A regional hospital group is tendering for a mobile ultraviolet (UV-C) room disinfection tower. After a patient leaves and the room has been cleaned, one member of staff wheels the tower in, plugs it in, leaves and starts it from outside. It must measure the dose arriving from the room, stop by itself when that is sufficient, and warn audibly before it starts.

People must never be exposed. Movement in the room, an opened door or a lost radio link must put the lamps out, and no single electrical fault may keep them lit. Each run needs a fresh reset at the machine.

The tower works indoors at 10 to 30 °C, is wiped daily with disinfectant, and gets knocked by beds and trolleys. The group's own technicians change lamps in the wards.

| Need | Target or limit |
|---|---|
| Yearly volume | 150 |
| Supply | 230 V, 16 A outlet, CEE 7/7 plug |
| Rated input | 2,650 W |
| Dose at 1.5 m, lamp mid-height | at least 700 mJ/cm² in 5 min |
| Clear doorway | 900 mm wide, 1,850 mm high |
| Mass | at most 70 kg |
| Push to start on a level floor | at most 60 N |
| Hand heights served | 900 to 1,050 mm |
| Horizontal push at top of grip, wheels blocked | 100 N from any side without tipping |
| Slope without tipping | 10° in any direction |
| Knock on the lamp guard | 100 N without touching a lamp |
| Lamps out after a stop event | within 1 s |
| Spill over the parked machine | 0.5 litre, none on live parts |
| Ceiling height for a lamp change | 2.6 m |
| Mains cord | at least 4 m, stowed on the machine |

The designer's answer:

**What the room asks for**

Dose and input power set the lamps; the doorway and the 100 N push set the stance. The push acts at the top of the grip, 1,163 mm up, so it tips with 116 N·m. My mass budget is 56 kg without the steel weight under the floor plate. A first sum over the pieces comes nearer 61 kg, to be weighed; the weight's 4.7 kg and about 2.3 kg of cable, half of it the cord, make that 68 kg. So I choose the casters at 56 and check mass at 68.

**Lamps, wheels and height**

I take a 150 W amalgam lamp, 1,000 mm long, as giving 52 W of UV-C. Sixteen give 832 W. At 1.5 m a 1 m source yields 832 × 1.24 / (2π² × 1 × 1.5) = 35 W/m², or 1,050 mJ/cm² in 5 min. The near row hides 19/77 of the far one and the guard rings hide 6/140, which leaves about 880 before the tubes' shadows.

| Choice | Option | Result | Verdict |
|---|---|---|---|
| Lamps | 12 | at most 690 mJ/cm², even spaced wider | short of 700 |
| | **16** | about 880 mJ/cm², 2,650 W | chosen |
| | 18 | about 2,975 W | over the rated input |
| Lamp length | 1,500 mm | tower 2,154 mm high | will not pass the door |
| | **1,000 mm** | 1,654 mm | chosen |
| Casters on a 254 mm radius | 4 | tipping edge 150 mm out, 71 N | loses |
| | 6 | 190 mm, 90 N | loses |
| | **8** | 205 mm, 97 N | chosen, with the weight |

The edge distances allow for the casters' 30 mm trail in the worst direction. The pushes are for 56 kg; the weight would lift six casters only to 97 N, and lifts eight to 105 N. Ballasts and switchgear sit in the base to keep the weight low; the head holds only light parts: sensors, lights, boards, radio parts, a speaker and one fan.

**A cage that takes the pushing**

The lamps stand on a hexagon, 77 mm apart. It has eighteen places, and two hold uprights. Deck and top plate share one hole pattern, so the lamps stand plumb. Four stainless uprights, 25 × 2 mm, and a central aluminium post, 35 × 2 mm, join the plates 1,000 mm apart.

A 100 N push sways the cage. Leaving out the post's share, each upright takes 25 N × 382 mm = 9.6 N·m at its drilled handle holes, plus about 1.6 N·m of local bending. The net section modulus there is about 250 mm³, so the stress is about 45 MPa; 304 yields near 205 MPa.

Four handles let staff push from any side. Their straight grips run from 788 to 1,152 mm. Seven 6 mm wire rings on six 8 mm rods guard the lamps, 5.7 mm clear of the glass. The rings are also welded to the uprights.

**Holding quartz in a frame that flexes**

Each lamp plugs into a ceramic socket under the deck. A silicone bush shrouds the pins and seals on the lower cap. The upper cap (20 mm) has 1 mm of play in a flared guide bush (21 mm), under a leaf spring, so flexing of the frame reaches the lamp's upper end only through soft parts.

**Keeping liquid out and heat down**

The deck has no open slots. Socket studs sit in blind holes, the deck screws have sealing washers, and the shoulder's rim stands 3 mm above the deck, so a spill runs off outside the wall.

Eight twin ballasts lose 25 W each. Carrying off 200 W at a 15 K rise takes 200 / (1.2 × 1,005 × 15) = 0.011 m³/s. A 120 mm fan draws this through a filter in the floor; it leaves over the wall's top edge and down behind the shoulder. A second fan cools the head through foam pads, and a black disc shades it from the lamps.

**Two ways to put the lamps out**

Two 25 A contactors in series carry the ballasts' 11.3 A. Four motion detectors and a door receiver have two contacts each. One set drops a self-holding, force-guided relay that feeds both contactor coils. A controller reads the other set and opens the coils' returns. Half a second of radio silence counts as a stop. The reset button arms exactly one start.

**Pieces and processes at 150 a year**

That volume suits laser cutting, folding, tube work and simple moulds. Covers are 2 mm aluminium; in steel they would add about 10 kg and take the tower past 70 even without the weight.

| Piece | Material | Process and what it asks |
|---|---|---|
| Floor plate, risers | S235, 5 and 2.5 mm | laser, fold, weld; caster nuts centred in 15 mm holes |
| Weight | S235, 5 mm | laser, powder coat |
| Skirt, wall panels, shoulder, head shell | 5052, 2 mm | laser, fold, powder coat; corner gaps and bend relief |
| Ballast racks, braces | 5052, 3 mm | laser, fold; clinch nuts |
| Deck, top plate | 5052, 5 mm | laser, drill or tap, polish, anodise |
| Fan baffle | 5052, 1.5 mm | laser, black anodise |
| Search notice | 5052, 1 mm | laser, powder coat, engrave |
| Post | 6063-T6 tube | saw, weld to flanges |
| Uprights | 304 tube | saw, drill, weld |
| Handles | 304 tube, 25 × 1.5 mm | bend at 50 mm radius |
| Handle saddles | 304 bar | turn, mill the seat |
| Guard rings and rods | 304 wire | bend, butt-weld, resistance-weld |
| Lamp and guide bushes | silicone | compression mould |
| Lamp retainers | 301 strip, 0.5 mm | laser, form |
| Cap | ABS V0, 3 mm | vacuum form with draft, paint |
| Boards | FR4 | etched and assembled |

**Bought parts**

These include the 100 mm twin-wheel casters with total locks, lamps, sockets, ballasts, fans, contactors, isolator, residual-current breaker, detectors, UV sensors, radio parts and a 5 m cord set. No axis is powered except the fans.

**Cables**

Lamp leads stay in the base. One 8 mm harness and an earth wire run up the post, so only the mains cord shows outside. The control panel's leads have loops that let it come 250 mm out. The cord winds on a hook.

**Assembly and service**

1. Weld the chassis; fit skirt, weight, casters, switchgear and loaded racks.
2. Build deck, post and guard on a bench, and bolt them down as one cage.
3. Fit handles, wall panels and shoulder.
4. Fit the top plate and head, lower the lamps in, and close the cap.

With the shoulder off, a wall panel lifts 14 mm and comes out with the cage in place. To change a lamp, the technician removes cap and leaf, lifts the lamp over the top ring, leans it in its guide bush and lets it down outside the guard.

**Check against the brief**

- Volume: met; at 150 a year no process needs more than simple tooling.
- Supply: met; 11.5 A from a 16 A outlet, CEE 7/7 plug.
- Rated input: not shown; 16 × 150 + 8 × 25 + about 50 = 2,650 W is the limit itself, and the 50 is a guess. It must be measured with warm lamps; if it is over, the ballasts must give way to ones with a lower loss.
- Dose: to be tested; about 880 mJ/cm² less tube shadows and lamp ageing, which may take 20 % between them before it falls to 700. The test must set the hours at which lamps are changed.
- Doorway, 900 × 1,850 mm: met; 814 mm over the widest pair of handles, 1,654 mm high.
- Mass: to be weighed; 56 kg budget, 61 kg by the sum of pieces, and 61 + 4.7 + 2.3 = 68 kg with weight and cables, which is 2 kg under the limit.
- Starting push: to be tested.
- Hand heights, 900 to 1,050 mm: met; 788 to 1,152 mm.
- 100 N push: met; 68 × 9.81 × 0.205 / 1.163 = 118 N in the worst direction, and still 105 N if all but the weight keeps to 56 kg. At 68 kg the centre of mass may lie 31 mm off the axis; the ballasts, 7.6 kg set 30 mm off it, shift it about 3 mm. Without the weight, 56 kg holds 97 N between two casters, 3 % short, and 106 N in line with one. The caster collars already reach 269 mm on a floor plate of 272.5 mm, so a wider track needs a bigger base. Ending the grip 40 mm lower would barely do: 56 × 9.81 × 0.205 / 1.123 = 100 N. I choose weight: a steel disc, 448 × 5 mm, screwed under the floor plate, with a window round the fan filter. It makes the tower harder to start.
- 10° slope: to be tested; with the centre of mass near 600 mm it tips at about 19°.
- Guard knock: to be tested; I estimate 1 mm of bending against 5.7 mm.
- Lamps out in 1 s, no single-fault exposure, fresh reset: to be tested on a built circuit.
- Automatic stop at dose, audible warning and start from outside: to be tested with the controllers' software and the radio handset. Handset and door transmitter aren't in the model yet and must be chosen first.
- Spill: to be tested, above all at the cap's screws, which have sealing washers like the deck's; plain ones would let liquid into the head.
- 10 to 30 °C and daily wiping: to be tested.
- Lamp change: met; the lamp's top reaches about 2,345 mm under a 2,600 mm ceiling.
- Cord, at least 4 m: met; 5 m, with a hook.

Known weak spots: a push on a handle's top run, at 1,352 mm, would tip 56 kg at about 83 N; at 68 kg, with the weight, it takes 68 × 9.81 × 0.205 / 1.352 = 101 N. That leaves nothing for a centre of mass off the axis, so this push must be tried too. The detectors see movement, not a person lying still, so staff must check the room. Someone unconscious may still be missed: a yellow notice just above the reset button sends staff behind every bed and curtain and into the washroom before they press it, and a trial must show that they find a person lying hidden. Even so it rests on staff, so I must ask the hospital group whether such a search is enough where people must never be exposed; until it answers, this stays open. Some air will enter the head unfiltered through small gaps.

Release waits for the hospital group's answer on the search, for every test and measurement named above, the test of the stop circuit included, and for these three trials:

1. Weigh the tower, then try the tipping push at both heights and the starting push.
2. Try the search with a person lying hidden and the tower unplugged.
3. Do the spill test.

design.py (build123d, millimetres) builds the pieces and their assembly, and ends with product, the parts list, where each made piece names the folder of its shop programs. Its other words: bodies: what moves as one, the first standing still; joins: how the copies of a body hold; joints: a tree, each at 0 in the pose drawn; holds_by: the pair that keeps a setting, or hand, or load; stops: copies that meet at the end of a range; rolls: how it runs on the floor; cables: drawn only; order: each copy with the way it comes from, and how far; show: about six seconds of the product at work; along: threaded on before the wire is fixed; yearly: how many are made in a year; spec: the ratings, loads, sizes and flows of such a product; drives: what moves each axis. Part 1 of 3:

FILE: design.py
"""Mobile UV-C disinfection tower: sixteen amalgam lamps between an octagonal base and a sensor head."""
from math import cos, degrees, radians, sin, tan

from build123d import *


# ---- Fasteners
CLEAR = {3: 3.4, 4: 4.5, 5: 5.5, 6: 6.6, 8: 9}  # ISO 273 medium
PITCH = {3: 0.5, 4: 0.7, 5: 0.8, 6: 1, 8: 1.25, 12: 1.75}
CLINCH = {3: (4.2, 6.3, 1.5), 4: (5.4, 7.9, 2), 5: (6.4, 8.7, 2), 6: (8.7, 11, 4)}  # shank, body, height
CLINCH_SHANK_L = 0.9
LOCK_NUT = {3: (5.5, 2.4, 4), 4: (7, 3.2, 5)}  # flats, hexagon, height
WASHER, SPRING_WASHER = {4: (4.3, 10, 1.6), 5: (5.3, 15, 1), 6: (6.4, 12, 1.6)}, (4.3, 9, 0.5)  # bore, outside, thickness
TOOTHED_WASHER, EARTH_LAND = (4.3, 8, 0.5), 12  # earth joints: teeth that bite through the coat, and a spot left bare
STANDOFF_D, STANDOFF_L = 4.2, 6
WELD_NUT, WELD_COLLAR, WELD_NUT_HOLE = (19, 10), (14.8, 1.4), 15  # DIN 929 M12: flats and height, centring collar, its hole
WELD_STUD, WELD_STUD_FLANGE, WELD_STUD_HOLE = (4, 20), (5.5, 0.8), 6.5  # ISO 13918 PT
THICK_WASHER = (4.3, 12, 1.6)  # DIN 7349; it bridges the weld stud's hole
BLIND_STUD, BLIND_DEPTH, BLIND_STUD_L = {3: 4.4, 4: 7.4}, 1.9, 10  # concealed-head clinch studs and their flat-bottomed holes

# ---- Layout; angles run round the tower from +x
SQUARE = (0, 90, 180, 270)  # faces with a handle, a riser and a motion detector
DIAGONAL = (45, 135, 225, 315)  # faces with a sensor window
CONTROL_AT, NAME_AT = 315, 225
SKIN, SEAM, RELIEF = 2, 0.3, 0.5  # folded covers: sheet and inside radius, corner gap, bend relief

# ---- Casters
CASTER_R, CASTER_H, TRAIL = 254, 142, 30  # the wheels stand 205 or more from the tower's axis, whichever way it is pushed
WHEEL_D, WHEEL_W, WHEEL_GAP, AXLE_D = 100, 22, 22, 8  # twin wheels
STEM_D, STEM_L, COLLAR_D, COLLAR_FLATS, COLLAR_H = 12, 16, 30, 27, 14
CROWN_D, CROWN_Z, KINGPIN_D, HOOD_R, PLAY = 36, 104, 12, 44, 0.1
CROWN_T = CASTER_H - COLLAR_H - CROWN_Z
PEDAL_PIVOT, PEDAL_PIN, PEDAL_REACH, PEDAL_W, PEDAL_THROW, SHOE_R, SHOE_AT = (56, 104), 6, 36, 56, 15, 4, 35
PUSH_AT = 270
IN_LINE = PUSH_AT - 180
TRAILING = {**{a: IN_LINE for a in sorted(SQUARE + DIAGONAL)}, 180: 145, 225: 120}  # place: way the wheels trail

# ---- Base
BASE_A = 280  # half the width across flats
SKIRT_H, SHOULDER_H, SHOULDER_TOP, SHOULDER_OPEN_A = 75, 85, 475, 262
SKIRT_OPEN_A, SKIRT_SCREW_R, SHOULDER_SCREW_R, BAND_HOLES = 250, 270, 276, 70
SKIRT_NOTCH, WALL_SEAL = 104, (5, 10)  # foam tape, squeezed to 3.5 between wall and skirt
BAND_SPLIT = 22.5  # skirt and shoulder part at this corner and the opposite one
DECK_A, TOP_A, PLATE_T = 277, 263, 5
# A spill runs off the deck under the shoulder's rim and down its inner face, outside the wall; tape keeps it from the control panel
DRAIN_GAP, RIM_SEAL = 3, (4, 4)
RIM_STANDOFF_D, RIM_STANDOFF_L, RIM_STANDOFF_TAP = 7.1, PLATE_T + DRAIN_GAP, 4.5  # blind, so that the deck stays shut
DECK_TOP = SHOULDER_TOP - SKIN - DRAIN_GAP
DECK_Z = DECK_TOP - PLATE_T
WALL_A, WALL_BEND_R, WALL_GAP = 274.5, 3, 1
# The cooling air leaves over the wall's top edge and down behind the shoulder, through 64 cm2 that no drip can enter
WALL_Z, WALL_H, WALL_LIFT = 203, 246, 14  # a panel lifts out of the skirt with the deck in place
FLOOR_Z, FLOOR_T, FLOOR_A = CASTER_H, 5, WALL_A - SKIN  # the plate bears the moment of the caster stems at a sill
FLOOR_TOP = FLOOR_Z + FLOOR_T
WEIGHT_D, WEIGHT_T, WEIGHT_WINDOW, WEIGHT_RELIEF, WEIGHT_SCREW_R = 448, 5, 190, 11, 205  # leaves a spanner room at the caster collars
RISER_T, RISER_W, RISER_D, RISER_TAB = 2.5, 40, 30, 30
RISER_H = DECK_Z - FLOOR_TOP
RISER_HOLES, WALL_SCREW_Z, DECK_BOLT_R, DECK_BOLT_HOLE = 14, (405, 440), 254, 7.5
VENT_W, VENT_SPOKE = 6, 12
NAME_PLATE, NAME_Z = (116, 54, 1), 422

# ---- Control panel; (across, height above the floor) on its face
BREAKER_AT, BREAKER_FACE, BREAKER_BEZEL, BREAKER_BODY = (59, 306), 270, (52, 77, 3), (45, 68, 62)
ROCKER, ROCKER_Y, TEST_KEY, TEST_KEY_Y = (40, 46, 4), 10, (40, 10), -26
ROCKER_PIN, ROCKER_WELL, ROCKER_THROW = 3, 10, 12
CLEAT_AT, CLEAT_HOLES = (46, 379), 36
CLEAT, CLEAT_REACH, MAINS_D = (46, 12, 24), 16, 7
BUTTON_AT, ISOLATOR_AT, INLET_AT = (-54, 274), (0, 260), (0, 338)
NOTICE, NOTICE_AT = (70, 44, 1), (-73, 312)
PANEL_HOLE = 22.3  # IEC 60947-5-1
ISOLATOR_PLATE, ISOLATOR_T, KNOB_D = 66, 14, 54
ISOLATOR_HOLES, ISOLATOR_DEPTH, ISOLATOR_EAR, BUTTON_DEPTH = 54, 58, 3, 40
PANEL_PLUG, PANEL_PLUG_X, BUTTON_PLUG, PLUG_SEAT, PLUG_BARB = (14, 28, 32), 11, (8, 12, 20), 8, 0.5
INLET_D, INLET_FLANGE, INLET_T, INLET_HOLES, INLET_DEPTH, INLET_WELL = 48, 68, 3, 59, 40, 18
CONNECTOR_D, CONNECTOR_L, GRIP_L, CORD_D = 43, 56, 44, 11
HOOK_D, HOOK_R, HOOK_FEET, HOOK_BAR, HOOK_OUT, HOOK_RISE, HOOK_Z = 10, 15, 120, 196, 50, 100, 345
HOOK_BACKING = (26, 70, 4)  # spreads a pull on the hook over the wall
PLUG_AT, PLUG_WAY, PLUG_D = (838, 240), 45, 37

# ---- Inside the base; x points at the control face
FAN, FAN_T, FAN_HOLES, FILTER_T, FAN_RINGS = 120, 25, 105, 3, (17, 29, 41, 53)
BASE_FAN_X, HEAD_FAN_X, FAN_STRUT, FAN_GUARD_T, FAN_LEAD = -30, -105, 3, 2, 40
RACK_T, RACK_W, RACK_H, RACK_D, RACK_FOOT, RACK_Y = 3, 190, 274, 28, 28, 120
RACK_HOLES, RACK_HOLE_OUT = (-70, 0, 70), 18  # all holes in foot and flanges stand so far from the web
BRACE_H, BRACE_Z, BRACE_HOLES, EDGE_GUARD = 64, 170, 46, (170, 5, 1.5)  # edge guard: length, grip, wall
THERMOSTAT, THERMOSTAT_Z = (16, 11, 6), 222  # across, high, stud
CABLE_RING, CABLE_RING_T, CABLE_RING_Z = (72, 28, 12), 3, 250
BALLAST, BALLAST_CASE, BALLAST_EAR, BALLAST_HOLES = (66, 246, 53), 200, 1.5, 234
BALLAST_PITCH, BALLAST_SHIFT, BALLAST_Z, BALLAST_PLUG = 76, -23, 134, (20, 10, 36)  # plugs: pitch, height, stand-off
PEG_HEAD, PEG_NECK, PEG_THREAD, BALLAST_LIFT = (8, 1.8), (4, 4), (3, 4.5), 11  # DIN 923 M3; a ballast's slotted foot stands on it
PEG_SEAT = RACK_T - CLINCH_SHANK_L  # the peg's neck goes so far into the rack's hole, and tightens on the clinch nut's shank
RAIL_X, RAIL_L, RAIL_HOLES, RAIL_W, RAIL_H, RAIL_T = 112, 270, 254, 35, 7.5, 1  # EN 60715 top-hat rail
MODULE_STEP, EAR_T = 18, 2
MODULES = {"stop 1": (-115, 6, 35, 56), "supply": (-92, 40, 100, 90), "terminals": (-54, 30, 45, 84), "socket": (-20, 36, 45, 84),
           "contactor 1": (22, 45, 95, 77), "contactor 2": (68, 45, 95, 77), "distributor": (104, 24, 50, 84),
           "stop 2": (119, 6, 35, 56)}  # place on the rail, width, height, length
MAINS_FILTER, MAINS_FILTER_X, MAINS_FILTER_HOLES = (50, 80, 40), -135, 96
EARTH_INLET, EARTH_FLOOR, EARTH_PLATE, EARTH_PANEL, STRAP_R = (200, 50), (52, 0), (100, -95), (-40, 420), 235
LUG_T, LUG_L, LUG_Z = 0.8, 18, 2.8

# ---- Lamp cage
HEAD_Z = 1475
TOP_Z = HEAD_Z - PLATE_T
CAGE_H = TOP_Z - DECK_TOP
LAMP_HEX, HEX_TURN = 231, -19  # corner radius, and the angle of the first corner
LAMP_D, LAMP_L, LAMP_Z, CAP_D, CAP_L = 19, 1000, 492, 20, 32  # the upper cap stands 15 over its bush, for the fingers
LAMP_PINS, LAMP_PIN_D, LAMP_PIN_L = (7.9, 6.35), 2.35, 7  # IEC 60061 G10q
SOCKET_D, SOCKET_H, SOCKET_HOLES, SOCKET_EAR = 31, 20, 40, 5
BUSH_D, BUSH_FLANGE, BUSH_FLANGE_T, BUSH_SQUEEZE, BUSH_BEAD, BUSH_BEAD_T = 24, 28, 2, 0.5, 25.5, 2
CUP_D, CUP_BORE, CUP_DEPTH, CUP_LIP, CUP_FUNNEL = 26, 20.5, 18, 19.4, 5  # takes the lower cap, and seals on it with a lip
CUP_H = LAMP_Z + CUP_DEPTH - DECK_TOP
GUIDE_D, GUIDE_FLANGE, GUIDE_BEAD, GUIDE_WAIST, GUIDE_FLARE = 26, 29, 27.5, 21, 18  # the lamp slides in it, and can lean 15 degrees
LEAF_T, LEAF_W, LEAF_R, LEAF_SCREW, LEAF_RAMP = 0.5, 14, 2, 47, 45
POST_D, POST_WALL, POST_SHORT = 35, 2, 2
FLANGE_D, FLANGE_T, FLANGE_PCD = 80, 8, 62
GLAND_THREAD, GLAND_L, GLAND_HOLES = (25, 1.5), 7, {"harness": (3, 8), "earth": (-5.5, 3.5)}  # place, diameter
TUBE_D, HANDLE_WALL, UPRIGHT_WALL = 25, 1.5, 2
FOOT_D, FOOT_W, FOOT_T, FOOT_HOLES, FOOT_BOLT_HOLE = 33, 22, 6, 50, 7  # two screws keep a pushed handle from turning its upright
SLEEVE_D, SLEEVE_L, SLEEVE_PROUD, SLEEVE_HOLE = 14, 24, 1.2, 14.25  # carries the handle screw's squeeze through the tube
SPIGOT_D, SPIGOT_L, SADDLE_COLLAR, SADDLE_DEPTH = 21.7, 15, 10, 5
HANDLE_Z, HANDLE_H, HANDLE_GRIP, HANDLE_BEND_R = 970, 764, 386, 50
HANDLES_AT = (0, 92, 180, 272)  # two stand in lamp places, two midway between lamps
HANDLE_KNEE, HANDLE_OUT = 88, 177  # from the upright's axis
SADDLE_X = TUBE_D / 2 - SADDLE_DEPTH
HANDLE_ROOT = SADDLE_X + SADDLE_COLLAR
GUARD_HEX, WIRE_D, WIRE_R, RINGS, RING_Z, RING_PITCH = 252, 6, 10, 7, 492, 140
RING_SEAM = -GUARD_HEX / 4  # the butt weld lies midway between a rod and a corner
ROD_D, ROD_HOLE, SET_DOWN = 8, 9, 0.15
GUARD_A = GUARD_HEX * cos(radians(30))
ROD_R, UPRIGHT_A = (GUARD_A - (WIRE_D + d) / 2 + SET_DOWN for d in (ROD_D, TUBE_D))  # the rings are welded to both
ROD_L = HEAD_Z - DECK_Z

# ---- Head; heights on its faces are counted from its underside
HEAD_A, HEAD_H, HEAD_LEAN = 276, 102, 5
HEAD_OPEN_R, HEAD_SCREW_R = 256, 270
NICHE, NICHE_Y, NICHE_CORNER, NICHE_BACK, NICHE_T = (88, 84), 55, 11, 250, 1.5
NICHE_FOOT, NICHE_HOLES, NICHE_SCREW_R, NICHE_GAP = (40, 17), 24, 237, 0.5
NICHE_VENTS, NICHE_VENT_D, NICHE_VENT_PITCH, NICHE_VENT_Y = 7, 3, 10, 67
DETECTOR, DETECTOR_Z = (36, 48, 32), 38  # its lens stands out of the shell, to look sideways and straight down
DETECTOR_HOLES, DETECTOR_LEAD = 24, 10
LOUVRE, LOUVRES, LOUVRE_PITCH, LOUVRE_AT = (48, 3.5), 7, 8.2, (78, 56)
WINDOW, WINDOW_Y, WINDOW_CORNER, WINDOW_BAR, WINDOW_SCREW_Y = (108, 48), 41, 9, 3, 77
INSERT, INSERT_Y = (120, 82, 4), 46
INTAKE_FILTER, INTAKE_CORNER, LID_SEAL_T = (60, 68, 10), 3, 1.5  # a pad behind each louvre and window, tape in the cap's seam
BAFFLE_D, BAFFLE_T, BAFFLE_GAP, BAFFLE_PCD = 160, 1.5, 15, 140
SENSORS_AT, SENSOR_THREAD, SENSOR_L = ((-41, 54), (41, 54)), (12, 1), 24
WARNING_AT, READY_AT, WARNING_THREAD, WARNING_L = (-41, 28), (41, 28), (8, 0.75), 20
PANE_SLOT, PANE_SLOT_PITCH, PANE_PITCH = (22, 4), 8, (36, 26)
LID_A, LID_H, LID_T, LID_DRAFT, LID_EDGE_R, LID_CORNER_R = 285, 42, 3, 3, 6, 10
LID_Z = HEAD_Z + HEAD_H + 1
WEDGE, WEDGE_H, WEDGE_SLOPE, WEDGE_DRAFT, WEDGE_CORNER_R = 350, 24, 3.3, 8, 10
PILLAR_L = LID_Z + LID_H - LID_T - HEAD_Z - SKIN
SAFETY_SIZE, DOSE_SIZE = (140, 110), (120, 70)
BOARD_T, BOARD_CORNER, BOARD_EDGE, BOARD_HOLE_D, SPACER_L = 1.6, 2, 5, 3.2, 10
SAFETY_AT, DOSE_AT, RADIO_AT, RECEIVER_AT = (108, 0), (20, 110), (10, -115), (-68, 108)
PLUG_PITCH = {"XH": 2.5, "PH": 2}  # JST XH for 24 V and PH for 5 V
SAFETY_PLUGS = {"harness": (0, 48), "link": (44, 48), "fan": (-24, 48), "speaker": (62, -12), "door": (0, -48),
                "detector 1": (30, -48), "detector 2": (50, -48), "detector 3": (-50, -48), "detector 4": (-30, -48),
                "warning 1": (15, -48), "warning 2": (24, 48), "warning 3": (-44, 48), "warning 4": (-15, -48)}
DOSE_PLUGS = {"link": (38, -28), "radio": (0, -28), "sensor 1": (8, 28), "sensor 2": (-8, 28), "sensor 3": (-24, 28),
              "sensor 4": (-40, 28), "sensor 5": (-40, -28), "sensor 6": (-24, -28), "sensor 7": (40, 28), "sensor 8": (24, 28),
              "ready 1": (50, 15), "ready 2": (50, 5), "ready 3": (50, -15), "ready 4": (50, -5)}
RADIO, RADIO_HOLES, RECEIVER, RECEIVER_HOLES, AERIAL_L = (70, 45, 20), 82, (56, 36, 20), 68, 115
SPEAKER, SPEAKER_T, SPEAKER_HOLES, SPEAKER_BASKET, SPEAKER_DEPTH = 50, 2, 40, 44, 17
BRACKET_T, BRACKET_W, BRACKET_H, BRACKET_FOOT, BRACKET_HOLE_IN, BRACKET_R = 3, 56, 84, 23, 17, 232


# ---- Places
def polar(r, angle, z=0):
    return Vector(r * cos(radians(angle)), r * sin(radians(angle)), z)


def face(angle, apothem, z=0, lean=0):
    """A side of the tower: x to the right as seen from outside, y up the side, z outward."""
    return Plane(polar(apothem, angle, z), x_dir=polar(1, angle + 90), z_dir=polar(cos(radians(lean)), angle, -sin(radians(lean)))).location


def pair(pitch):
    return [Pos(-pitch / 2, 0), Pos(pitch / 2, 0)]


def four(across, along=None):
    return [Pos(i * across / 2, j * (along or across) / 2) for i in (-1, 1) for j in (-1, 1)]


def each(*levels):
    """Every place of the first level, followed by every place of the next."""
    places = [Location()]
    for level in levels:
        places = [a * b for a in places for b in (level if isinstance(level, list) else [level])]
    return places


def board_holes(size):
    return four(*(side - 2 * BOARD_EDGE for side in size))


def up(z):
    return Pos(0, 0, z)


def turn(angle):
    return Rot(0, 0, angle)


FLIP = Rot(180, 0, 0)
INSIDE = turn(CONTROL_AT)
SIDES = [turn(a) for a in SQUARE]

# Eighteen places on a hexagon, x along its side; uprights take the two on the x axis.
LAMP_SEATS = [(side, step) for side in range(6) for step in (1, 2, 3) if (side, step) not in ((0, 1), (3, 1))]
LAMPS = [turn(HEX_TURN + 60 * side) * Pos(LAMP_HEX, 0) * turn(120) * Pos(step * LAMP_HEX / 3, 0) for side, step in LAMP_SEATS]
SOCKETS = [place * turn(30 if step == 3 else 90) for place, (_, step) in zip(LAMPS, LAMP_SEATS)]
SOCKET_STUDS = each(SOCKETS, pair(SOCKET_HOLES))
LEAVES = [place * turn(-60 if step == 3 else 0) for place, (_, step) in zip(LAMPS, LAMP_SEATS)]
LEAF_SCREWS = each(LEAVES, Pos(-LEAF_SCREW, 0))
UPRIGHTS = [turn(a) * Pos(UPRIGHT_A / cos(radians((a - HEX_TURN) % 60 - 30)), 0) for a in HANDLES_AT]
FOOT_SCREWS = [Location(), Pos(-FOOT_HOLES, 0)]
CAGE_EARTH = UPRIGHTS[3] * Pos(-FOOT_HOLES / 2, 0) * turn(135)
HANDLE_ENDS = each(UPRIGHTS, [up(HANDLE_Z + k * HANDLE_H / 2) for k in (-1, 1)], Rot(0, 90, 0))
SLEEVES = each(HANDLE_ENDS, up(-TUBE_D / 2 - SLEEVE_PROUD))
RODS = [turn(HEX_TURN + 30 + 60 * k) * Pos(ROD_R, 0) for k in range(6)]
FLANGE_SCREWS = each(SIDES, Pos(FLANGE_PCD / 2, 0))
DECK_BOLTS = each(SIDES, Pos(DECK_BOLT_R, 0))
WALL_SCREWS = each([face(a, WALL_A, z) for a in SQUARE for z in WALL_SCREW_Z], pair(RISER_HOLES))
WALL_RESTS = each([face(a, WALL_A - SKIN - RISER_T, WALL_Z - STANDOFF_D / 2) for a in SQUARE], pair(RISER_HOLES))
HALVES = [turn(0), turn(180)]
WEIGHT_SCREWS = each(SIDES, turn(67.5) * Pos(WEIGHT_SCREW_R, 0))
SKIRT_SCREWS, SHOULDER_SCREWS = (each(SIDES, turn(BAND_SPLIT) * Pos(r, 0) * turn(90), pair(BAND_HOLES)) for r in (SKIRT_SCREW_R, SHOULDER_SCREW_R))
CASTERS = [turn(a) * Pos(CASTER_R, 0) for a in TRAILING]
FORKS = [Pos(polar(CASTER_R, a)) * turn(way) for a, way in TRAILING.items()]
WHEELS = each(FORKS, Pos(TRAIL, 0, WHEEL_D / 2))
PEDALS = each(FORKS, Pos(PEDAL_PIVOT[0], 0, PEDAL_PIVOT[1]))
BASE_FAN, HEAD_FAN = INSIDE * Pos(BASE_FAN_X, 0), INSIDE * Pos(HEAD_FAN_X, 0)
FANS = [up(FLOOR_TOP + FAN_T) * BASE_FAN * FLIP, up(HEAD_Z) * HEAD_FAN]  # each blows toward its struts: up in the base, down in the head
FAN_GUARDS = [up(FLOOR_TOP + FAN_T) * BASE_FAN, up(HEAD_Z + FAN_T) * HEAD_FAN]
BAFFLE_HOLES = [turn(a) * Pos(BAFFLE_PCD / 2, 0) for a in (60, 180, 300)]
RACKS = each(BASE_FAN, [turn(90), turn(270)], Pos(RACK_Y, 0))
RACK_FEET = [Pos(RACK_HOLE_OUT, y) for y in RACK_HOLES]
RACK_SCREWS = each(RACKS, RACK_FEET)
RACK_FLANGES = [Pos(-RACK_HOLE_OUT, 0) * face(a, RACK_W / 2) for a in (270, 90)]
FRONT_FLANGES = [up(FLOOR_TOP) * rack * flange for rack, flange in zip(RACKS, RACK_FLANGES)]
FEED_RING = FRONT_FLANGES[0] * Pos(0, CABLE_RING_Z)
THERMOSTATS = each(FRONT_FLANGES, Pos(0, THERMOSTAT_Z))
BRACES = each(up(FLOOR_TOP), BASE_FAN, [face(a, RACK_W / 2, BRACE_Z) for a in (0, 180)])
BRACE_SEATS = each(RACK_FLANGES, Pos(0, BRACE_Z) * turn(90), pair(BRACE_HOLES))
BRACE_SCREWS = four(2 * (RACK_Y - RACK_HOLE_OUT), BRACE_HOLES)
# Outer and inner ballasts stand half a pitch apart, so that each has clinch nuts of its own, in the gaps of the other side.
BALLAST_SEATS = each(face(0, 0, BALLAST_Z) * Pos(BALLAST_SHIFT, 0), pair(BALLAST_PITCH), [Location(), Pos(BALLAST_PITCH / 2, 0, -RACK_T) * Rot(0, 180, 0)])
BALLASTS = each(up(FLOOR_TOP), RACKS, BALLAST_SEATS)
BALLAST_FOOT, BALLAST_TOP = each(turn(90), pair(BALLAST_HOLES))
RAIL = INSIDE * Pos(RAIL_X, 0)
RAIL_SCREWS = each(RAIL * turn(90), pair(RAIL_HOLES))
ON_RAIL = {name: RAIL * Pos(0, y, FLOOR_TOP + RAIL_H) for name, (y, *_) in MODULES.items()}
LINE_FILTER = INSIDE * Pos(MAINS_FILTER_X, 0)
LINE_FILTER_SCREWS = each(LINE_FILTER * turn(90), pair(MAINS_FILTER_HOLES))
PLATE_EARTH = INSIDE * Pos(*EARTH_PLATE) * turn(180)
DECK_STUDS = {3: SOCKET_STUDS, 4: [PLATE_EARTH]}
PANEL = face(CONTROL_AT, WALL_A)
PANEL_EARTH = PANEL * Pos(*EARTH_PANEL) * turn(-90) * FLIP
STUDS = each(SIDES, PANEL_EARTH)
FLOOR_EARTHS = [INSIDE * Pos(*EARTH_INLET) * turn(90), INSIDE * Pos(*EARTH_FLOOR) * turn(270), *each(SIDES[1:], turn(CONTROL_AT - 22.5) * Pos(STRAP_R, 0))]
EARTH_SEATS = [*each(up(FLOOR_TOP), FLOOR_EARTHS), up(HEAD_Z) * PLATE_EARTH]
STUD_SEATS = [up(DECK_Z) * PLATE_EARTH * FLIP, up(DECK_Z - THICK_WASHER[2] - LOCK_NUT[4][1]) * CAGE_EARTH * FLIP]
SCREWED_LUGS, PANEL_LUGS = each(EARTH_SEATS, up(TOOTHED_WASHER[2])), each(STUDS, up(SKIN))
INLET_LUG, FLOOR_LUG, *STRAP_LUGS, TOP_LUG = SCREWED_LUGS
DECK_LUG, CAGE_LUG = each(STUD_SEATS, up(TOOTHED_WASHER[2]))
STUD_LUGS = [*PANEL_LUGS, DECK_LUG, CAGE_LUG]
SKIRT_SEATS, SHOULDER_SEATS = each(up(FLOOR_Z - SKIN), SKIRT_SCREWS, FLIP), each(up(SHOULDER_TOP), SHOULDER_SCREWS)
BREAKER, CLEAT_SEAT = (face(BREAKER_FACE, WALL_A) * Pos(*at) for at in (BREAKER_AT, CLEAT_AT))
BUTTON, ISOLATOR, INLET, HOOK = (PANEL * Pos(*at) for at in (BUTTON_AT, ISOLATOR_AT, INLET_AT, (0, HOOK_Z)))
PANEL_SOCKET = ON_RAIL["socket"] * Pos(PANEL_PLUG_X, 0, MODULES["socket"][2] - PLUG_SEAT)
BUTTON_SOCKET = BUTTON * up(PLUG_SEAT - BUTTON_DEPTH) * FLIP
MAINS_PLUG = Pos(*PLUG_AT) * face(PLUG_WAY, 0, PLUG_D / 2)
PILLARS = [turn(a + 22.5) * Pos(HEAD_SCREW_R, 0) for a in SQUARE + DIAGONAL]
NICHES = each(up(HEAD_Z), SIDES, Pos(NICHE_BACK, 0))
NICHE_SCREWS = each(SIDES, Pos(NICHE_SCREW_R, 0) * turn(90), pair(NICHE_HOLES))
DETECTORS = each(NICHES, face(0, 0, DETECTOR_Z))
WINDOWS = [face(a, HEAD_A, HEAD_Z, HEAD_LEAN) for a in DIAGONAL]
INSERTS = each(WINDOWS, up(-SKIN))
LOUVRE_FIELDS = each([face(a, HEAD_A, HEAD_Z, HEAD_LEAN) for a in SQUARE], Pos(0, LOUVRE_AT[1], -SKIN), pair(2 * LOUVRE_AT[0]))
INTAKES = each(LOUVRE_FIELDS + each(INSERTS, Pos(0, WINDOW_Y, -INSERT[2]) * turn(90)), FLIP)
SENSORS = each(INSERTS, [Pos(*at) for at in SENSORS_AT])
WARNINGS, READIES = each(INSERTS, Pos(*WARNING_AT)), each(INSERTS, Pos(*READY_AT))
BOARDS = [INSIDE * Pos(*SAFETY_AT) * turn(90), INSIDE * Pos(*DOSE_AT)]
SAFETY_BOARD, DOSE_BOARD = each(up(HEAD_Z + SPACER_L), BOARDS)
SPACERS = each(BOARDS[0], board_holes(SAFETY_SIZE)) + each(BOARDS[1], board_holes(DOSE_SIZE))
MODEM, DOOR_RECEIVER = INSIDE * Pos(*RADIO_AT), INSIDE * Pos(*RECEIVER_AT) * turn(270)
RADIO_SCREWS = each(MODEM, pair(RADIO_HOLES)) + each(DOOR_RECEIVER, pair(RECEIVER_HOLES))
BRACKET = Pos(BRACKET_R, LOUVRE_AT[0])
BRACKET_SCREWS = each(BRACKET * Pos(-BRACKET_HOLE_IN, 0) * turn(90), pair(SPEAKER_HOLES))
LOUDSPEAKER = BRACKET * face(0, 0, HEAD_Z + LOUVRE_AT[1])


# ---- Shared features
def polygon(sides, apothem, corner=0, rotation=22.5):
    with BuildSketch() as outline:
        RegularPolygon(apothem, sides, major_radius=False, rotation=rotation)
        if corner:
            fillet(outline.vertices(), corner)
    return outline.sketch


def strip(points, thickness, radius):
    """The section of bent sheet along a centre line."""
    with BuildSketch() as section:
        with BuildLine():
            FilletPolyline(*points, radius=radius + thickness / 2)
        trace(line_width=thickness)
    return section.sketch


def grille(radii):
    """Ring slots, too narrow for a finger, between four spokes."""
    with BuildSketch() as slots:
        for r in reversed(radii):
            Circle(r + VENT_W / 2)
            Circle(r - VENT_W / 2, mode=Mode.SUBTRACT)
        for angle in (45, 135):
            Rectangle(3 * radii[-1], VENT_SPOKE, rotation=angle, mode=Mode.SUBTRACT)
    return slots.sketch


def tray(apothem, height, lean=0):
    """An octagonal floor with eight sides folded up from it."""
    bend, half = radians(90 - lean), tan(radians(22.5))
    setback = 2 * SKIN * tan(bend / 2)
    flat, top = apothem - setback, height / cos(radians(lean))
    low, high = ((apothem + y * sin(radians(lean)) - SKIN * cos(radians(lean))) * half - SEAM / 2 for y in (setback, top))
    with BuildPart() as side:
        with BuildSketch(Plane.YZ.offset(flat)):
            Rectangle(2 * (flat * half - RELIEF), SKIN, align=(Align.CENTER, Align.MIN))
        revolve(axis=Axis((flat, 0, 2 * SKIN), (0, -1, 0)), revolution_arc=90 - lean)
        with BuildSketch(Plane(face(0, apothem, 0, lean))):
            Polygon((-low, setback), (low, setback), (high, top), (-high, top), align=None)
        extrude(amount=-SKIN)
    with BuildPart() as folded:
        extrude(polygon(8, flat), SKIN)
        with PolarLocations(0, 8):
            add(side.part)
    return folded.part


def half_band(height, opening):
    """Four sides of the base on a narrow rim."""
    with BuildPart() as band:
        add(tray(BASE_A, height))
        with BuildSketch():
            add(polygon(8, opening, 10))
            Rectangle(3 * BASE_A, 2 * RELIEF * cos(radians(22.5)), rotation=BAND_SPLIT)
        extrude(amount=SKIN, mode=Mode.SUBTRACT)
        split(bisect_by=Plane(face(BAND_SPLIT - 90, 0)))
    return band.part


def channel(width, depth, thickness):
    """A channel's section: its back on x = 0, its legs toward -x."""
    x, y = -thickness / 2, (width - thickness) / 2
    return strip([(-depth, -y), (x, -y), (x, y), (-depth, y)], thickness, thickness)


def bent_bar(points, radius, d, wall=0):
    with BuildPart() as bar:
        with BuildLine() as path:
            FilletPolyline(*points, radius=radius)
        with BuildSketch(Plane(points[0], z_dir=Vector(points[1]) - Vector(points[0]))):
            Circle(d / 2)
            if wall:
                Circle(d / 2 - wall, mode=Mode.SUBTRACT)
        sweep(path=path.wire())
    return bar.part


ON = (Align.CENTER, Align.CENTER, Align.MIN)
UNDER = (Align.CENTER, Align.CENTER, Align.MAX)


# ---- Base
def make_floor_plate():
    with BuildPart() as plate:
        with BuildSketch():
            add(polygon(8, FLOOR_A, 8))
            with Locations(BASE_FAN):
                add(grille(FAN_RINGS), mode=Mode.SUBTRACT)
        extrude(amount=FLOOR_T)
        with Locations(*CASTERS):
            Hole(WELD_NUT_HOLE / 2)
        with Locations(*RACK_SCREWS):
            Hole(CLEAR[5] / 2)
        with Locations(*each(BASE_FAN, four(FAN_HOLES)), *RAIL_SCREWS, *LINE_FILTER_SCREWS, *SKIRT_SCREWS, *WEIGHT_SCREWS, *FLOOR_EARTHS):
            Hole(4 / 2)
    return plate.part


def make_weight():
    """Steadies the tower against a push on its handles. The window leaves room for fingers round the fan filter."""
    with BuildPart() as weight:
        with BuildSketch():
            Circle(WEIGHT_D / 2)
            with Locations(BASE_FAN):
                RectangleRounded(WEIGHT_WINDOW, WEIGHT_WINDOW, 10, mode=Mode.SUBTRACT)
        extrude(amount=-WEIGHT_T)
        with Locations(*WEIGHT_SCREWS):
            Hole(CLEAR[4] / 2)
        with Locations(*RACK_SCREWS, *RAIL_SCREWS, FLOOR_EARTHS[0]):
            Hole(WEIGHT_RELIEF / 2)  # round the heads and tips of other screws
    return weight.part


def make_riser():
    web_top, mid = RISER_H - 2 * RISER_T, RISER_T / 2
    with BuildPart() as riser:
        extrude(channel(RISER_W, RISER_D, RISER_T), web_top - RISER_T, dir=(0, 0, 1))
        with BuildSketch(Plane.XZ):
            add(strip([(-mid, web_top - 10), (-mid, RISER_H - mid), (-RISER_TAB, RISER_H - mid)], RISER_T, RISER_T))
        extrude(amount=RISER_W / 2 - 3 * RISER_T, both=True)
        with Locations((DECK_BOLT_R - WALL_A + SKIN, 0, RISER_H)):
            Hole(CLINCH[6][0] / 2)
        with Locations(*each([face(0, 0, z - FLOOR_TOP) for z in WALL_SCREW_Z], pair(RISER_HOLES))):
            Hole(CLINCH[4][0] / 2)
        with Locations(*each(face(0, 0, WALL_Z - STANDOFF_D / 2 - FLOOR_TOP), pair(RISER_HOLES))):
            Hole(STANDOFF_D / 2)  # the wall panels stand on two pins
    return riser.part


def make_skirt():
    with BuildPart() as skirt:
        add(half_band(SKIRT_H, SKIRT_OPEN_A))
        with BuildSketch():
            with Locations(*CASTERS):
                RectangleRounded(COLLAR_D + 2, SKIRT_NOTCH, 8)  # the casters bear on the floor plate
        extrude(amount=SKIN, mode=Mode.SUBTRACT)
        with Locations(*SKIRT_SCREWS):
            Hole(CLEAR[4] / 2)
    return skirt.part


def make_shoulder():
    with BuildPart() as shoulder:
        add(half_band(SHOULDER_H, SHOULDER_OPEN_A))
        with Locations(*SHOULDER_SCREWS):
            Hole(CLEAR[4] / 2)
    return shoulder.part


def wall_quarter(inside, thickness, radius):
    """The section of a quarter of the wall, from the middle of the -y side to the middle of the +x side."""
    a = inside + thickness / 2
    b = a * tan(radians(22.5))
    return strip([(WALL_GAP / 2, -a), (b, -a), (a, -b), (a, -WALL_GAP / 2)], thickness, radius)


def make_side_panel():
    with BuildPart() as panel:
        extrude(wall_quarter(WALL_A - SKIN, SKIN, WALL_BEND_R), WALL_H, dir=(0, 0, 1))
        with Locations(*each(up(-WALL_Z), WALL_SCREWS)):
            Hole(CLEAR[5] / 2, 2 * SKIN)  # wide, to meet the welded risers
        with Locations(up(-WALL_Z) * PANEL * Pos(*EARTH_PANEL)):
            Hole(4 / 2, 2 * SKIN)
    return panel.part


def make_control_panel():
    with BuildPart() as panel:
        add(make_side_panel())
        with BuildSketch(Plane(up(-WALL_Z) * PANEL)):
            with Locations(BUTTON_AT, ISOLATOR_AT):
                Circle(PANEL_HOLE / 2)
            with Locations(*each(Pos(*ISOLATOR_AT), pair(ISOLATOR_HOLES))):
                Circle(CLEAR[4] / 2)
            with Locations(INLET_AT):
                Circle((INLET_D + 0.5) / 2)
                with Locations(*pair(INLET_HOLES)):
                    Circle(CLINCH[3][0] / 2)
            with Locations(*each(Pos(0, HOOK_Z), pair(HOOK_FEET))):
                Circle(CLEAR[5] / 2)
        with BuildSketch(Plane(up(-WALL_Z) * BREAKER)):
            Rectangle(BREAKER_BODY[0] + 0.6, BREAKER_BODY[1] + 0.6)
        with BuildSketch(Plane(up(-WALL_Z) * CLEAT_SEAT)):
            with Locations(*pair(CLEAT_HOLES)):
                Circle(CLEAR[4] / 2)
        extrude(amount=-SKIN, mode=Mode.SUBTRACT)
    return panel.part


def make_wall_seal():
    with BuildPart() as seal:
        extrude(wall_quarter(WALL_A, WALL_SEAL[0], WALL_BEND_R + SKIN), WALL_SEAL[1], dir=(0, 0, 1))
    return seal.part


def make_rim_seal():
    with BuildPart() as seal:
        extrude(wall_quarter(WALL_A - SKIN, RIM_SEAL[0], WALL_BEND_R), RIM_SEAL[1], dir=(0, 0, 1))
    return seal.part


def make_search_notice():
    """Sends staff behind every bed and curtain and into the washroom before they press the reset button."""
    with BuildPart() as notice:
        with BuildSketch():
            RectangleRounded(*NOTICE[:2], 4)
        extrude(amount=NOTICE[2])
    return notice.part


def make_name_plate():
    with BuildPart() as plate:
        with BuildSketch():
            RectangleRounded(*NAME_PLATE[:2], 7)
        extrude(amount=NAME_PLATE[2])
    return plate.part


HOOK_PATH = [(-HOOK_FEET / 2, 0, 0), (-HOOK_FEET / 2, 0, HOOK_OUT), (-HOOK_BAR / 2, HOOK_RISE, HOOK_OUT),
             (HOOK_BAR / 2, HOOK_RISE, HOOK_OUT), (HOOK_FEET / 2, 0, HOOK_OUT), (HOOK_FEET / 2, 0, 0)]
HOOK_TAP, HOOK_DRILL = 13, 16


def make_cord_hook():
    with BuildPart() as hook:
        add(bent_bar(HOOK_PATH, HOOK_R, HOOK_D))
        with Locations(*pair(HOOK_FEET)):
            Cylinder(5 / 2, HOOK_TAP, align=ON, mode=Mode.SUBTRACT)
            Cylinder((5 - PITCH[5]) / 2, HOOK_DRILL, align=ON, mode=Mode.SUBTRACT)
    return hook.part


def make_hook_backing():
    with BuildPart() as backing:
        with BuildSketch():
            RectangleRounded(*HOOK_BACKING[:2], 6)
        extrude(amount=HOOK_BACKING[2])
        Hole(CLEAR[5] / 2)
    return backing.part


def make_ballast_rack():
    mid = RACK_T / 2
    with BuildPart() as rack:
        with BuildSketch(Plane.XY.offset(3 * RACK_T)):
            add(channel(RACK_W, RACK_D, RACK_T))
        extrude(amount=RACK_H - 3 * RACK_T)
        with BuildSketch(Plane.XZ):
            add(strip([(-mid, 20), (-mid, mid), (RACK_FOOT, mid)], RACK_T, RACK_T))
        extrude(amount=RACK_W / 2 - 3 * RACK_T, both=True)
        with Locations(*RACK_FEET):
            Hole(CLINCH[5][0] / 2)
        with Locations(*each(RACK_FLANGES, Pos(0, CABLE_RING_Z))):
            Hole(CLEAR[4] / 2, RACK_T)
        with Locations(*BRACE_SEATS, *each(RACK_FLANGES, Pos(0, THERMOSTAT_Z)), *each(BALLAST_SEATS, BALLAST_TOP)):
            Hole(CLINCH[4][0] / 2, RACK_T)
        with Locations(*each(BALLAST_SEATS, BALLAST_FOOT)):
            Hole(CLINCH[3][0] / 2, RACK_T)
    return rack.part


def make_rack_brace():
    """Two of these join the racks' flanges into a box."""
    with BuildPart() as brace:
        with BuildSketch():
            RectangleRounded(2 * (RACK_Y - 2 * RACK_T), BRACE_H, 5)
        extrude(amount=RACK_T)
        with Locations(*BRACE_SCREWS):
            Hole(CLEAR[5] / 2)  # wide, to meet two folded racks
    return brace.part


# ---- Lamp cage
def lamp_plate(apothem, bush):
    """What deck and top plate share, so that the lamps stand plumb."""
    with BuildPart() as plate:
        with BuildSketch():
            add(polygon(8, apothem, 6))
            for places, d in ((LAMPS, bush), (each(UPRIGHTS, FOOT_SCREWS), FOOT_BOLT_HOLE), (RODS, ROD_HOLE), (FLANGE_SCREWS, CLEAR[5])):
                with Locations(*places):
                    Circle(d / 2, mode=Mode.SUBTRACT)
        extrude(amount=PLATE_T)
    return plate.part


def make_deck():
    with BuildPart() as deck:
        add(lamp_plate(DECK_A, BUSH_D))
        Hole(GUIDE_D / 2)
        with Locations(*DECK_BOLTS):
            Hole(DECK_BOLT_HOLE / 2)
        with Locations(*SHOULDER_SCREWS):
            Hole(RIM_STANDOFF_D / 2)
        with Locations(CAGE_EARTH):
            Hole(WELD_STUD_HOLE / 2)  # under an upright's foot
        for d, places in DECK_STUDS.items():
            with Locations(*places):
                Cylinder(BLIND_STUD[d] / 2, BLIND_DEPTH, align=ON, mode=Mode.SUBTRACT)
    return deck.part


def make_top_plate():
    with BuildPart() as plate:
        add(lamp_plate(TOP_A, GUIDE_D))
        extrude(HEAD_FAN * grille(FAN_RINGS), PLATE_T, mode=Mode.SUBTRACT)
        Hole(GLAND_THREAD[0] / 2)
        with Locations(PLATE_EARTH, *PILLARS, *each(HEAD_FAN, four(FAN_HOLES))):
            Hole(4 / 2)
        with Locations(*LEAF_SCREWS, *NICHE_SCREWS, *SPACERS, *RADIO_SCREWS, *BRACKET_SCREWS, *each(HEAD_FAN, BAFFLE_HOLES)):
            Hole(3 / 2)
    return plate.part


def make_post():
    with BuildPart() as post:
        with BuildSketch():
            Circle(POST_D / 2)
            Circle(POST_D / 2 - POST_WALL, mode=Mode.SUBTRACT)
        extrude(amount=CAGE_H - 2 * POST_SHORT)
    return post.part


def make_post_flange():
    with BuildPart() as flange:
        Cylinder(FLANGE_D / 2, FLANGE_T, align=ON)
        Hole((POST_D + 0.4) / 2)
        with Locations(*FLANGE_SCREWS):
            Hole(5 / 2)
    return flange.part


def make_upright():
    with BuildPart() as upright:
        with BuildSketch():
            Circle(TUBE_D / 2)
            Circle(TUBE_D / 2 - UPRIGHT_WALL, mode=Mode.SUBTRACT)
        extrude(amount=CAGE_H - 2 * FOOT_T)
        with Locations(*each(face(0, 0, HANDLE_Z - DECK_TOP - FOOT_T) * turn(90), pair(HANDLE_H))):
            Hole(SLEEVE_HOLE / 2)
    return upright.part


def make_upright_foot():
    with BuildPart() as foot:
        with BuildSketch():
            Circle(FOOT_D / 2)
            with Locations((-FOOT_HOLES / 2, 0)):
                SlotCenterToCenter(FOOT_HOLES, FOOT_W)
        extrude(amount=FOOT_T)
        with Locations(*FOOT_SCREWS):
            Hole(6 / 2)
    return foot.part


def make_crush_sleeve():
    with BuildPart() as sleeve:
        Cylinder(SLEEVE_D / 2, SLEEVE_L, align=ON)
        Hole(CLEAR[8] / 2)
    return sleeve.part


def make_handle_saddle():
    """A collar that seats on the upright, with a spigot that is welded into the handle."""
    with BuildPart() as saddle:
        Cylinder(TUBE_D / 2, SADDLE_COLLAR, align=ON)
        Cylinder(SPIGOT_D / 2, SADDLE_COLLAR + SPIGOT_L, align=ON)
        chamfer(saddle.edges().sort_by(Axis.Z)[-1], 1)
        Hole(8 / 2)
        with Locations(up(SADDLE_DEPTH - TUBE_D / 2)):
            Cylinder(TUBE_D / 2, 2 * TUBE_D, rotation=(0, 90, 0), mode=Mode.SUBTRACT)
    return saddle.part


HANDLE_HALF = [(HANDLE_ROOT, HANDLE_H / 2), (HANDLE_KNEE, HANDLE_H / 2), (HANDLE_OUT, HANDLE_GRIP / 2)]
HANDLE_PATH = [(x - HANDLE_ROOT, 0, k * z) for k in (1, -1) for x, z in HANDLE_HALF[::k]]
RING_PATH = [(GUARD_A, RING_SEAM, 0), *(tuple(polar(GUARD_HEX, 30 + 60 * k)) for k in range(6)), (GUARD_A, RING_SEAM, 0)]


def make_handle():
    return bent_bar(HANDLE_PATH, HANDLE_BEND_R, TUBE_D, HANDLE_WALL)


def make_guard_ring():
    """Endless: the wire's ends are butt-welded over their whole section, and the flash is dressed off."""
    with BuildPart() as ring:
        with BuildSketch(Plane(RING_PATH[0], z_dir=(0, 1, 0))):
            Circle(WIRE_D / 2)
        sweep(path=polygon(6, GUARD_A, WIRE_R, 30).wire())
    return ring.part


def make_guard_rod():
    with BuildPart() as rod:
        Cylinder(ROD_D / 2, ROD_L, align=ON)
        chamfer(rod.edges().filter_by(GeomType.CIRCLE), 0.5)
    return rod.part


def make_lamp_bush():
    """Seals the deck, shrouds the socket, and leads the lamp's foot on to it through a funnel."""
    throat = CUP_H - CUP_FUNNEL
    with BuildPart() as bush:
        Cylinder(CUP_D / 2, CUP_H, align=ON)
        Cylinder(BUSH_FLANGE / 2, BUSH_FLANGE_T, align=ON)
        Cylinder((BUSH_D + BUSH_SQUEEZE) / 2, PLATE_T, align=UNDER)
        with Locations(up(-PLATE_T)):
            Cylinder(BUSH_BEAD / 2, BUSH_BEAD_T, align=UNDER)  # stays behind the plate when a lamp is drawn
        chamfer(bush.edges().sort_by(Axis.Z)[0], 1.2)
        with BuildSketch(Plane.XZ):
            Polygon((0, -2 * PLATE_T), (CUP_BORE / 2, -2 * PLATE_T), (CUP_BORE / 2, throat - 2), (CUP_LIP / 2, throat - 0.5), (CUP_LIP / 2, throat),
                    (CUP_D / 2 - 1, CUP_H), (0, CUP_H), align=None)
        revolve(axis=Axis.Z, mode=Mode.SUBTRACT)
    return bush.part


def make_guide_bush():
    """Lines the top plate round a lamp's upper cap; its bore flares both ways."""
    half = PLATE_T / 2 + BUSH_FLANGE_T
    with BuildPart() as bush:
        Cylinder(GUIDE_FLANGE / 2, BUSH_FLANGE_T, align=ON)
        Cylinder(GUIDE_D / 2, PLATE_T, align=UNDER)
        with Locations(up(-PLATE_T)):
            Cylinder(GUIDE_BEAD / 2, BUSH_BEAD_T, align=UNDER)
        chamfer(bush.edges().sort_by(Axis.Z)[0], 1)
        with Locations(*each(up(-PLATE_T / 2), [Location(), FLIP])):
            Cone(GUIDE_WAIST / 2, GUIDE_WAIST / 2 + half * tan(radians(GUIDE_FLARE)), half, align=ON, mode=Mode.SUBTRACT)
    return bush.part


def make_lamp_retainer():
    rise, mid, knee = LAMP_Z + LAMP_L - HEAD_Z, LEAF_T / 2, 8 - LEAF_SCREW
    with BuildPart() as leaf:
        with BuildSketch(Plane.XZ):
            add(strip([(-LEAF_SCREW - 5, mid), (knee, mid), (knee + rise / tan(radians(LEAF_RAMP)), rise + mid), (4, rise + mid)], LEAF_T, LEAF_R))
        extrude(amount=LEAF_W / 2, both=True)
        fillet(leaf.edges().filter_by(Axis.Z), 2)
        with Locations((-LEAF_SCREW, 0)):
            Hole(CLEAR[3] / 2)
    return leaf.part

# ---- Head
def make_head_shell():
    with BuildPart() as shell:
        add(tray(HEAD_A, HEAD_H, HEAD_LEAN))
        Hole(HEAD_OPEN_R)
        with Locations(*PILLARS):
            Hole(CLEAR[4] / 2)
        with BuildSketch(*[Plane(face(a, HEAD_A, 0, HEAD_LEAN)) for a in SQUARE]):
            with Locations((0, NICHE_Y)):
                RectangleRounded(*NICHE, NICHE_CORNER)
            with Locations(*each(Pos(0, LOUVRE_AT[1]), pair(2 * LOUVRE_AT[0]))):
                with GridLocations(0, LOUVRE_PITCH, 1, LOUVRES):
                    SlotOverall(*LOUVRE)
        with BuildSketch(*[Plane(face(a, HEAD_A, 0, HEAD_LEAN)) for a in DIAGONAL]):
            with Locations((0, WINDOW_Y)):
                RectangleRounded(*WINDOW, WINDOW_CORNER)
                Rectangle(WINDOW[0], WINDOW_BAR, mode=Mode.SUBTRACT)
                Rectangle(WINDOW_BAR, WINDOW[1], mode=Mode.SUBTRACT)
            with Locations((0, WINDOW_SCREW_Y)):
                Circle(CLEAR[4] / 2)
        extrude(amount=-SKIN, mode=Mode.SUBTRACT)
    return shell.part


def make_detector_niche():
    """A dark box behind the shell's opening: back, two wings, a roof, and a foot behind. It closes on the shell, so that air takes the filters."""
    t, mid = NICHE_T, NICHE_T / 2
    width, roof = NICHE[0] + 4 * t, NICHE_Y + NICHE[1] / 2 + t
    sill, eaves = SKIN + NICHE_GAP, roof - mid - SEAM
    low, high = (HEAD_A - SKIN - NICHE_GAP - NICHE_BACK + z * tan(radians(HEAD_LEAN)) for z in (sill, eaves))
    with BuildPart() as niche:
        with BuildSketch(Plane(Pos(-t, 0, sill) * turn(180))):
            add(channel(width, low + t, t))
        extrude(amount=roof - 2 * t - sill)
        with BuildSketch(Plane.XZ.offset(-width / 2), Plane.XZ.offset(width / 2 - t)):
            Polygon((t, sill), (low, sill), (high, eaves), (t, eaves), align=None)
        extrude(amount=t)
        with BuildSketch(Plane.XZ):
            add(strip([(-mid, roof - 15), (-mid, roof), (high, roof)], t, t))
        extrude(amount=width / 2 - 3 * t, both=True)
        with Locations(((t + high) / 2, 0, roof)):
            Box(high - t, width, t)
        with BuildSketch(Plane(face(0, 0, NICHE_GAP))):
            Rectangle(NICHE[0], sill, align=(Align.CENTER, Align.MIN))
        extrude(amount=-t)
        Box(2 * t, NICHE_FOOT[0] + 2 * t, 3 * t, align=ON, mode=Mode.SUBTRACT)  # bend relief
        with BuildSketch(Plane.XZ):
            add(strip([(-mid, 15), (-mid, mid), (-t - NICHE_FOOT[1], mid)], t, t))
        extrude(amount=NICHE_FOOT[0] / 2, both=True)
        with Locations(*each(Pos(NICHE_SCREW_R - NICHE_BACK, 0) * turn(90), pair(NICHE_HOLES)), *each(face(0, 0, DETECTOR_Z), pair(DETECTOR_HOLES))):
            Hole(CLEAR[3] / 2)
        with Locations(face(0, 0, DETECTOR_Z)):
            Hole(DETECTOR_LEAD / 2)
        with Locations(face(0, 0, NICHE_VENT_Y)):
            with GridLocations(NICHE_VENT_PITCH, 0, NICHE_VENTS, 1):
                Hole(NICHE_VENT_D / 2)
    return niche.part


def make_sensor_insert():
    with BuildPart() as insert:
        with BuildSketch():
            with Locations((0, INSERT_Y)):
                RectangleRounded(*INSERT[:2], 4)
            with Locations(*each(Pos(0, WINDOW_Y), four(*PANE_PITCH))):
                with GridLocations(0, PANE_SLOT_PITCH, 1, 2):
                    SlotOverall(*PANE_SLOT, mode=Mode.SUBTRACT)
        extrude(amount=-INSERT[2])
        for places, d in ((SENSORS_AT, SENSOR_THREAD[0]), ([WARNING_AT, READY_AT], WARNING_THREAD[0]), ([(0, WINDOW_SCREW_Y)], 4)):
            with Locations(*places):
                Hole(d / 2)
    return insert.part


def make_intake_filter():
    """Open-cell foam, 45 pores an inch. Lint stays on its outer face, where it shows and is vacuumed off through the slots."""
    with BuildPart() as pad:
        with BuildSketch():
            RectangleRounded(*INTAKE_FILTER[:2], INTAKE_CORNER)
        extrude(amount=INTAKE_FILTER[2])
    return pad.part


def make_fan_baffle():
    """A black disc under the head fan's grille: it keeps the ultraviolet off the fan, and turns the draught along the top plate."""
    with BuildPart() as baffle:
        Cylinder(BAFFLE_D / 2, BAFFLE_T, align=ON)
        with Locations(*BAFFLE_HOLES):
            Hole(CLEAR[3] / 2)
    return baffle.part


def cap_form(inset, below=0):
    """The cap's solid form, so far under its outer skin. Its wedge slopes down toward +x."""
    top, side = LID_H - inset, WEDGE - 2 * inset * tan(radians(45 - WEDGE_DRAFT / 2))
    with BuildPart() as wedge:
        with BuildSketch(Plane.XY.offset(top)):
            Rectangle(side, side)
        extrude(amount=2 * WEDGE_H, taper=WEDGE_DRAFT)
        split(bisect_by=Plane(up(top + WEDGE_H) * Rot(0, WEDGE_SLOPE, 0)), keep=Keep.BOTTOM)
        fillet(wedge.edges().sort_by(SortBy.LENGTH)[:4], WEDGE_CORNER_R - inset)
        fillet(wedge.faces().sort_by(SortBy.AREA)[-2:].sort_by(Axis.Z)[-1].edges(), LID_EDGE_R - inset)
    with BuildPart() as form:
        extrude(up(-below) * polygon(8, LID_A - inset + below * tan(radians(LID_DRAFT))), top + below, taper=LID_DRAFT)
        fillet(form.edges().sort_by(SortBy.LENGTH)[:8], LID_CORNER_R - inset)
        fillet(form.faces().sort_by(Axis.Z)[-1].edges(), LID_EDGE_R - inset)
        add(wedge.part)
        fillet(form.faces().filter_by(lambda f: bool(f.inner_wires()))[0].inner_wires()[0].edges(), 2 + inset)
    return form.part


def make_cap():
    with BuildPart() as cap:
        add(cap_form(0))
        add(cap_form(LID_T), mode=Mode.SUBTRACT)
        with Locations(*each(turn(-CONTROL_AT), PILLARS)):
            Hole(CLEAR[5] / 2)
    return cap.part


def make_cap_seal():
    with BuildPart() as seal:
        with BuildSketch():
            add(polygon(8, LID_A, LID_CORNER_R))
            add(polygon(8, LID_A - LID_T, LID_CORNER_R - LID_T), mode=Mode.SUBTRACT)
        extrude(amount=-LID_SEAL_T)
    return seal.part


def make_speaker_bracket():
    mid = BRACKET_T / 2
    with BuildPart() as bracket:
        with BuildSketch(Plane.XZ):
            add(strip([(-mid, BRACKET_H), (-mid, mid), (-BRACKET_FOOT, mid)], BRACKET_T, BRACKET_T))
        extrude(amount=BRACKET_W / 2, both=True)
        with Locations(*each(Pos(-BRACKET_HOLE_IN, 0) * turn(90), pair(SPEAKER_HOLES))):
            Hole(CLEAR[3] / 2)
        with Locations(face(0, 0, LOUVRE_AT[1])):
            Hole((SPEAKER_BASKET + 1) / 2)
            with Locations(*four(SPEAKER_HOLES)):
                Hole(3 / 2)
    return bracket.part


def make_board(size):
    with BuildPart() as board:
        with BuildSketch():
            RectangleRounded(*size, BOARD_CORNER)
        extrude(amount=BOARD_T)
        with Locations(*board_holes(size)):
            Hole(BOARD_HOLE_D / 2)
    return board.part


def make_safety_board():
    return make_board(SAFETY_SIZE)


def make_dose_board():
    return make_board(DOSE_SIZE)


# ---- Bought: casters
def make_caster_stem():
    with BuildPart() as stem:
        with BuildSketch():
            Circle(COLLAR_D / 2)
            add(polygon(6, COLLAR_FLATS / 2, rotation=0), mode=Mode.INTERSECT)
        extrude(amount=-COLLAR_H)
        Cylinder(STEM_D / 2, STEM_L, align=ON)
        chamfer(stem.edges().sort_by(Axis.Z)[-1], 1)
        Cylinder((KINGPIN_D - PLAY) / 2, COLLAR_H + CROWN_T - 4, align=UNDER)
        with Locations(up(8 - COLLAR_H - CROWN_T - PLAY)):
            Cylinder(KINGPIN_D / 2 + 3, 4, align=UNDER)
    return stem.part


def make_caster_fork():
    """The swivel's barrel on a hood that runs between the two wheels."""
    hub, (pin_x, pin_z), lug = WHEEL_D / 2, PEDAL_PIVOT, PEDAL_PIN + 1
    with BuildPart() as fork:
        with BuildSketch(Plane.XZ) as hood:
            Polygon((TRAIL - HOOD_R, hub), (pin_x + lug, hub), (pin_x + lug, pin_z + lug), (TRAIL - HOOD_R, CROWN_Z + CROWN_T - 4), align=None)
            fillet(hood.vertices().sort_by(Axis.Y)[2], PEDAL_PIN)
            with Locations((TRAIL, hub)):
                Circle(HOOD_R)
                Circle(AXLE_D / 2, mode=Mode.SUBTRACT)
        extrude(amount=WHEEL_GAP / 2 - PLAY, both=True)
        with Locations(up(CROWN_Z)):
            Cylinder(CROWN_D / 2, CROWN_T, align=ON)
        with Locations(up(CROWN_Z + 8)):
            Cylinder(KINGPIN_D / 2, CROWN_T, align=ON, mode=Mode.SUBTRACT)
            Cylinder(KINGPIN_D / 2 + 3.5, 5, align=UNDER, mode=Mode.SUBTRACT)
        with Locations(Pos(pin_x, 0, pin_z) * Rot(90, 0, 0)):
            Cylinder((PEDAL_PIN - PLAY) / 2, PEDAL_W)
    return fork.part


def make_caster_wheel():  # both wheels and their axle as one
    with BuildPart(Plane.XZ) as wheel:
        with Locations(*each([Location(), FLIP], up(WHEEL_GAP / 2))):
            Cylinder(WHEEL_D / 2, WHEEL_W, align=ON)
        fillet(wheel.edges().filter_by(GeomType.CIRCLE), 5)
        with Locations(*each([Location(), FLIP], up(WHEEL_GAP / 2 + WHEEL_W))):
            Cylinder(WHEEL_D / 2 - 14, 2, align=UNDER, mode=Mode.SUBTRACT)
            Cylinder(10, 2, align=UNDER)
        Cylinder((AXLE_D - PLAY) / 2, WHEEL_GAP)
    return wheel.part


def make_brake_pedal():
    on_tread = Vector(TRAIL, WHEEL_D / 2) + polar(WHEEL_D / 2 + SHOE_R, SHOE_AT) - Vector(PEDAL_PIVOT)
    shoe = on_tread.rotate(Axis.Z, PEDAL_THROW)
    with BuildPart() as pedal:
        with BuildSketch(Plane.XZ):
            Circle(PEDAL_PIN)
            SlotCenterPoint(shoe / 2, shoe, 2 * SHOE_R)
            Rectangle(PEDAL_REACH, 4, align=(Align.MIN, Align.MIN))
            Circle(PEDAL_PIN / 2, mode=Mode.SUBTRACT)
        extrude(amount=PEDAL_W / 2, both=True)
        Box(4 * PEDAL_PIN, WHEEL_GAP, WHEEL_D, mode=Mode.SUBTRACT)
    return pedal.part


# ---- Bought: electrics
def eared_case(size, holes, screw, ear=EAR_T):
    """A case on a base plate with a fixing hole at each end, along y."""
    with BuildPart() as case:
        Box(*size, align=ON)
        fillet(case.edges().filter_by(Axis.Z), 3)
        Box(size[0], holes + 12, ear, align=ON)
        with Locations(*each(turn(90), pair(holes))):
            Hole(CLEAR[screw] / 2)
    return case.part


def make_ballast():
    pitch, height, stand_off = BALLAST_PLUG
    with BuildPart() as ballast:
        add(eared_case((BALLAST[0], BALLAST_CASE, BALLAST[2]), BALLAST_HOLES, 4, BALLAST_EAR))
        with Locations(BALLAST_FOOT):
            Box(BALLAST_LIFT, CLEAR[4], BALLAST_EAR, align=(Align.MAX, Align.CENTER, Align.MIN), mode=Mode.SUBTRACT)  # open slot
        with Locations((0, (BALLAST_CASE + height) / 2, stand_off)):
            with GridLocations(pitch, 0, 3, 1):
                Box(pitch - 4, height, 14)  # keyed plugs: lamp, mains, lamp
    return ballast.part


def make_mains_filter():
    return eared_case(MAINS_FILTER, MAINS_FILTER_HOLES, 4)


def radio(size, holes):
    """A case along x, with a whip aerial."""
    length, width, height = size
    with BuildPart() as case:
        add(eared_case((width, length, height), holes, 3), rotation=(0, 0, 90))
        with Locations((-length / 3, 0, height)):
            Cylinder(4, AERIAL_L, align=ON)
        fillet(case.edges().sort_by(Axis.Z)[-1], 3)
    return case.part


def make_radio_modem():
    return radio(RADIO, RADIO_HOLES)


def make_door_receiver():
    return radio(RECEIVER, RECEIVER_HOLES)


def make_thermostat():
    across, high, stud = THERMOSTAT
    with BuildPart() as thermostat:
        extrude(polygon(6, across / 2, rotation=0), 4)
        Cylinder(across / 2 - 0.5, high, align=ON)
        Cylinder(4 / 2, stud, align=UNDER)
    return thermostat.part


def make_edge_guard():
    length, grip, wall = EDGE_GUARD
    with BuildPart() as guard:
        with Locations(up(wall)):
            Box(RACK_T + 2 * wall, length, grip + wall, align=UNDER)
        fillet(guard.edges().filter_by(Axis.Y).group_by(Axis.Z)[-1], wall)
        Box(RACK_T, length, grip, align=UNDER, mode=Mode.SUBTRACT)
    return guard.part
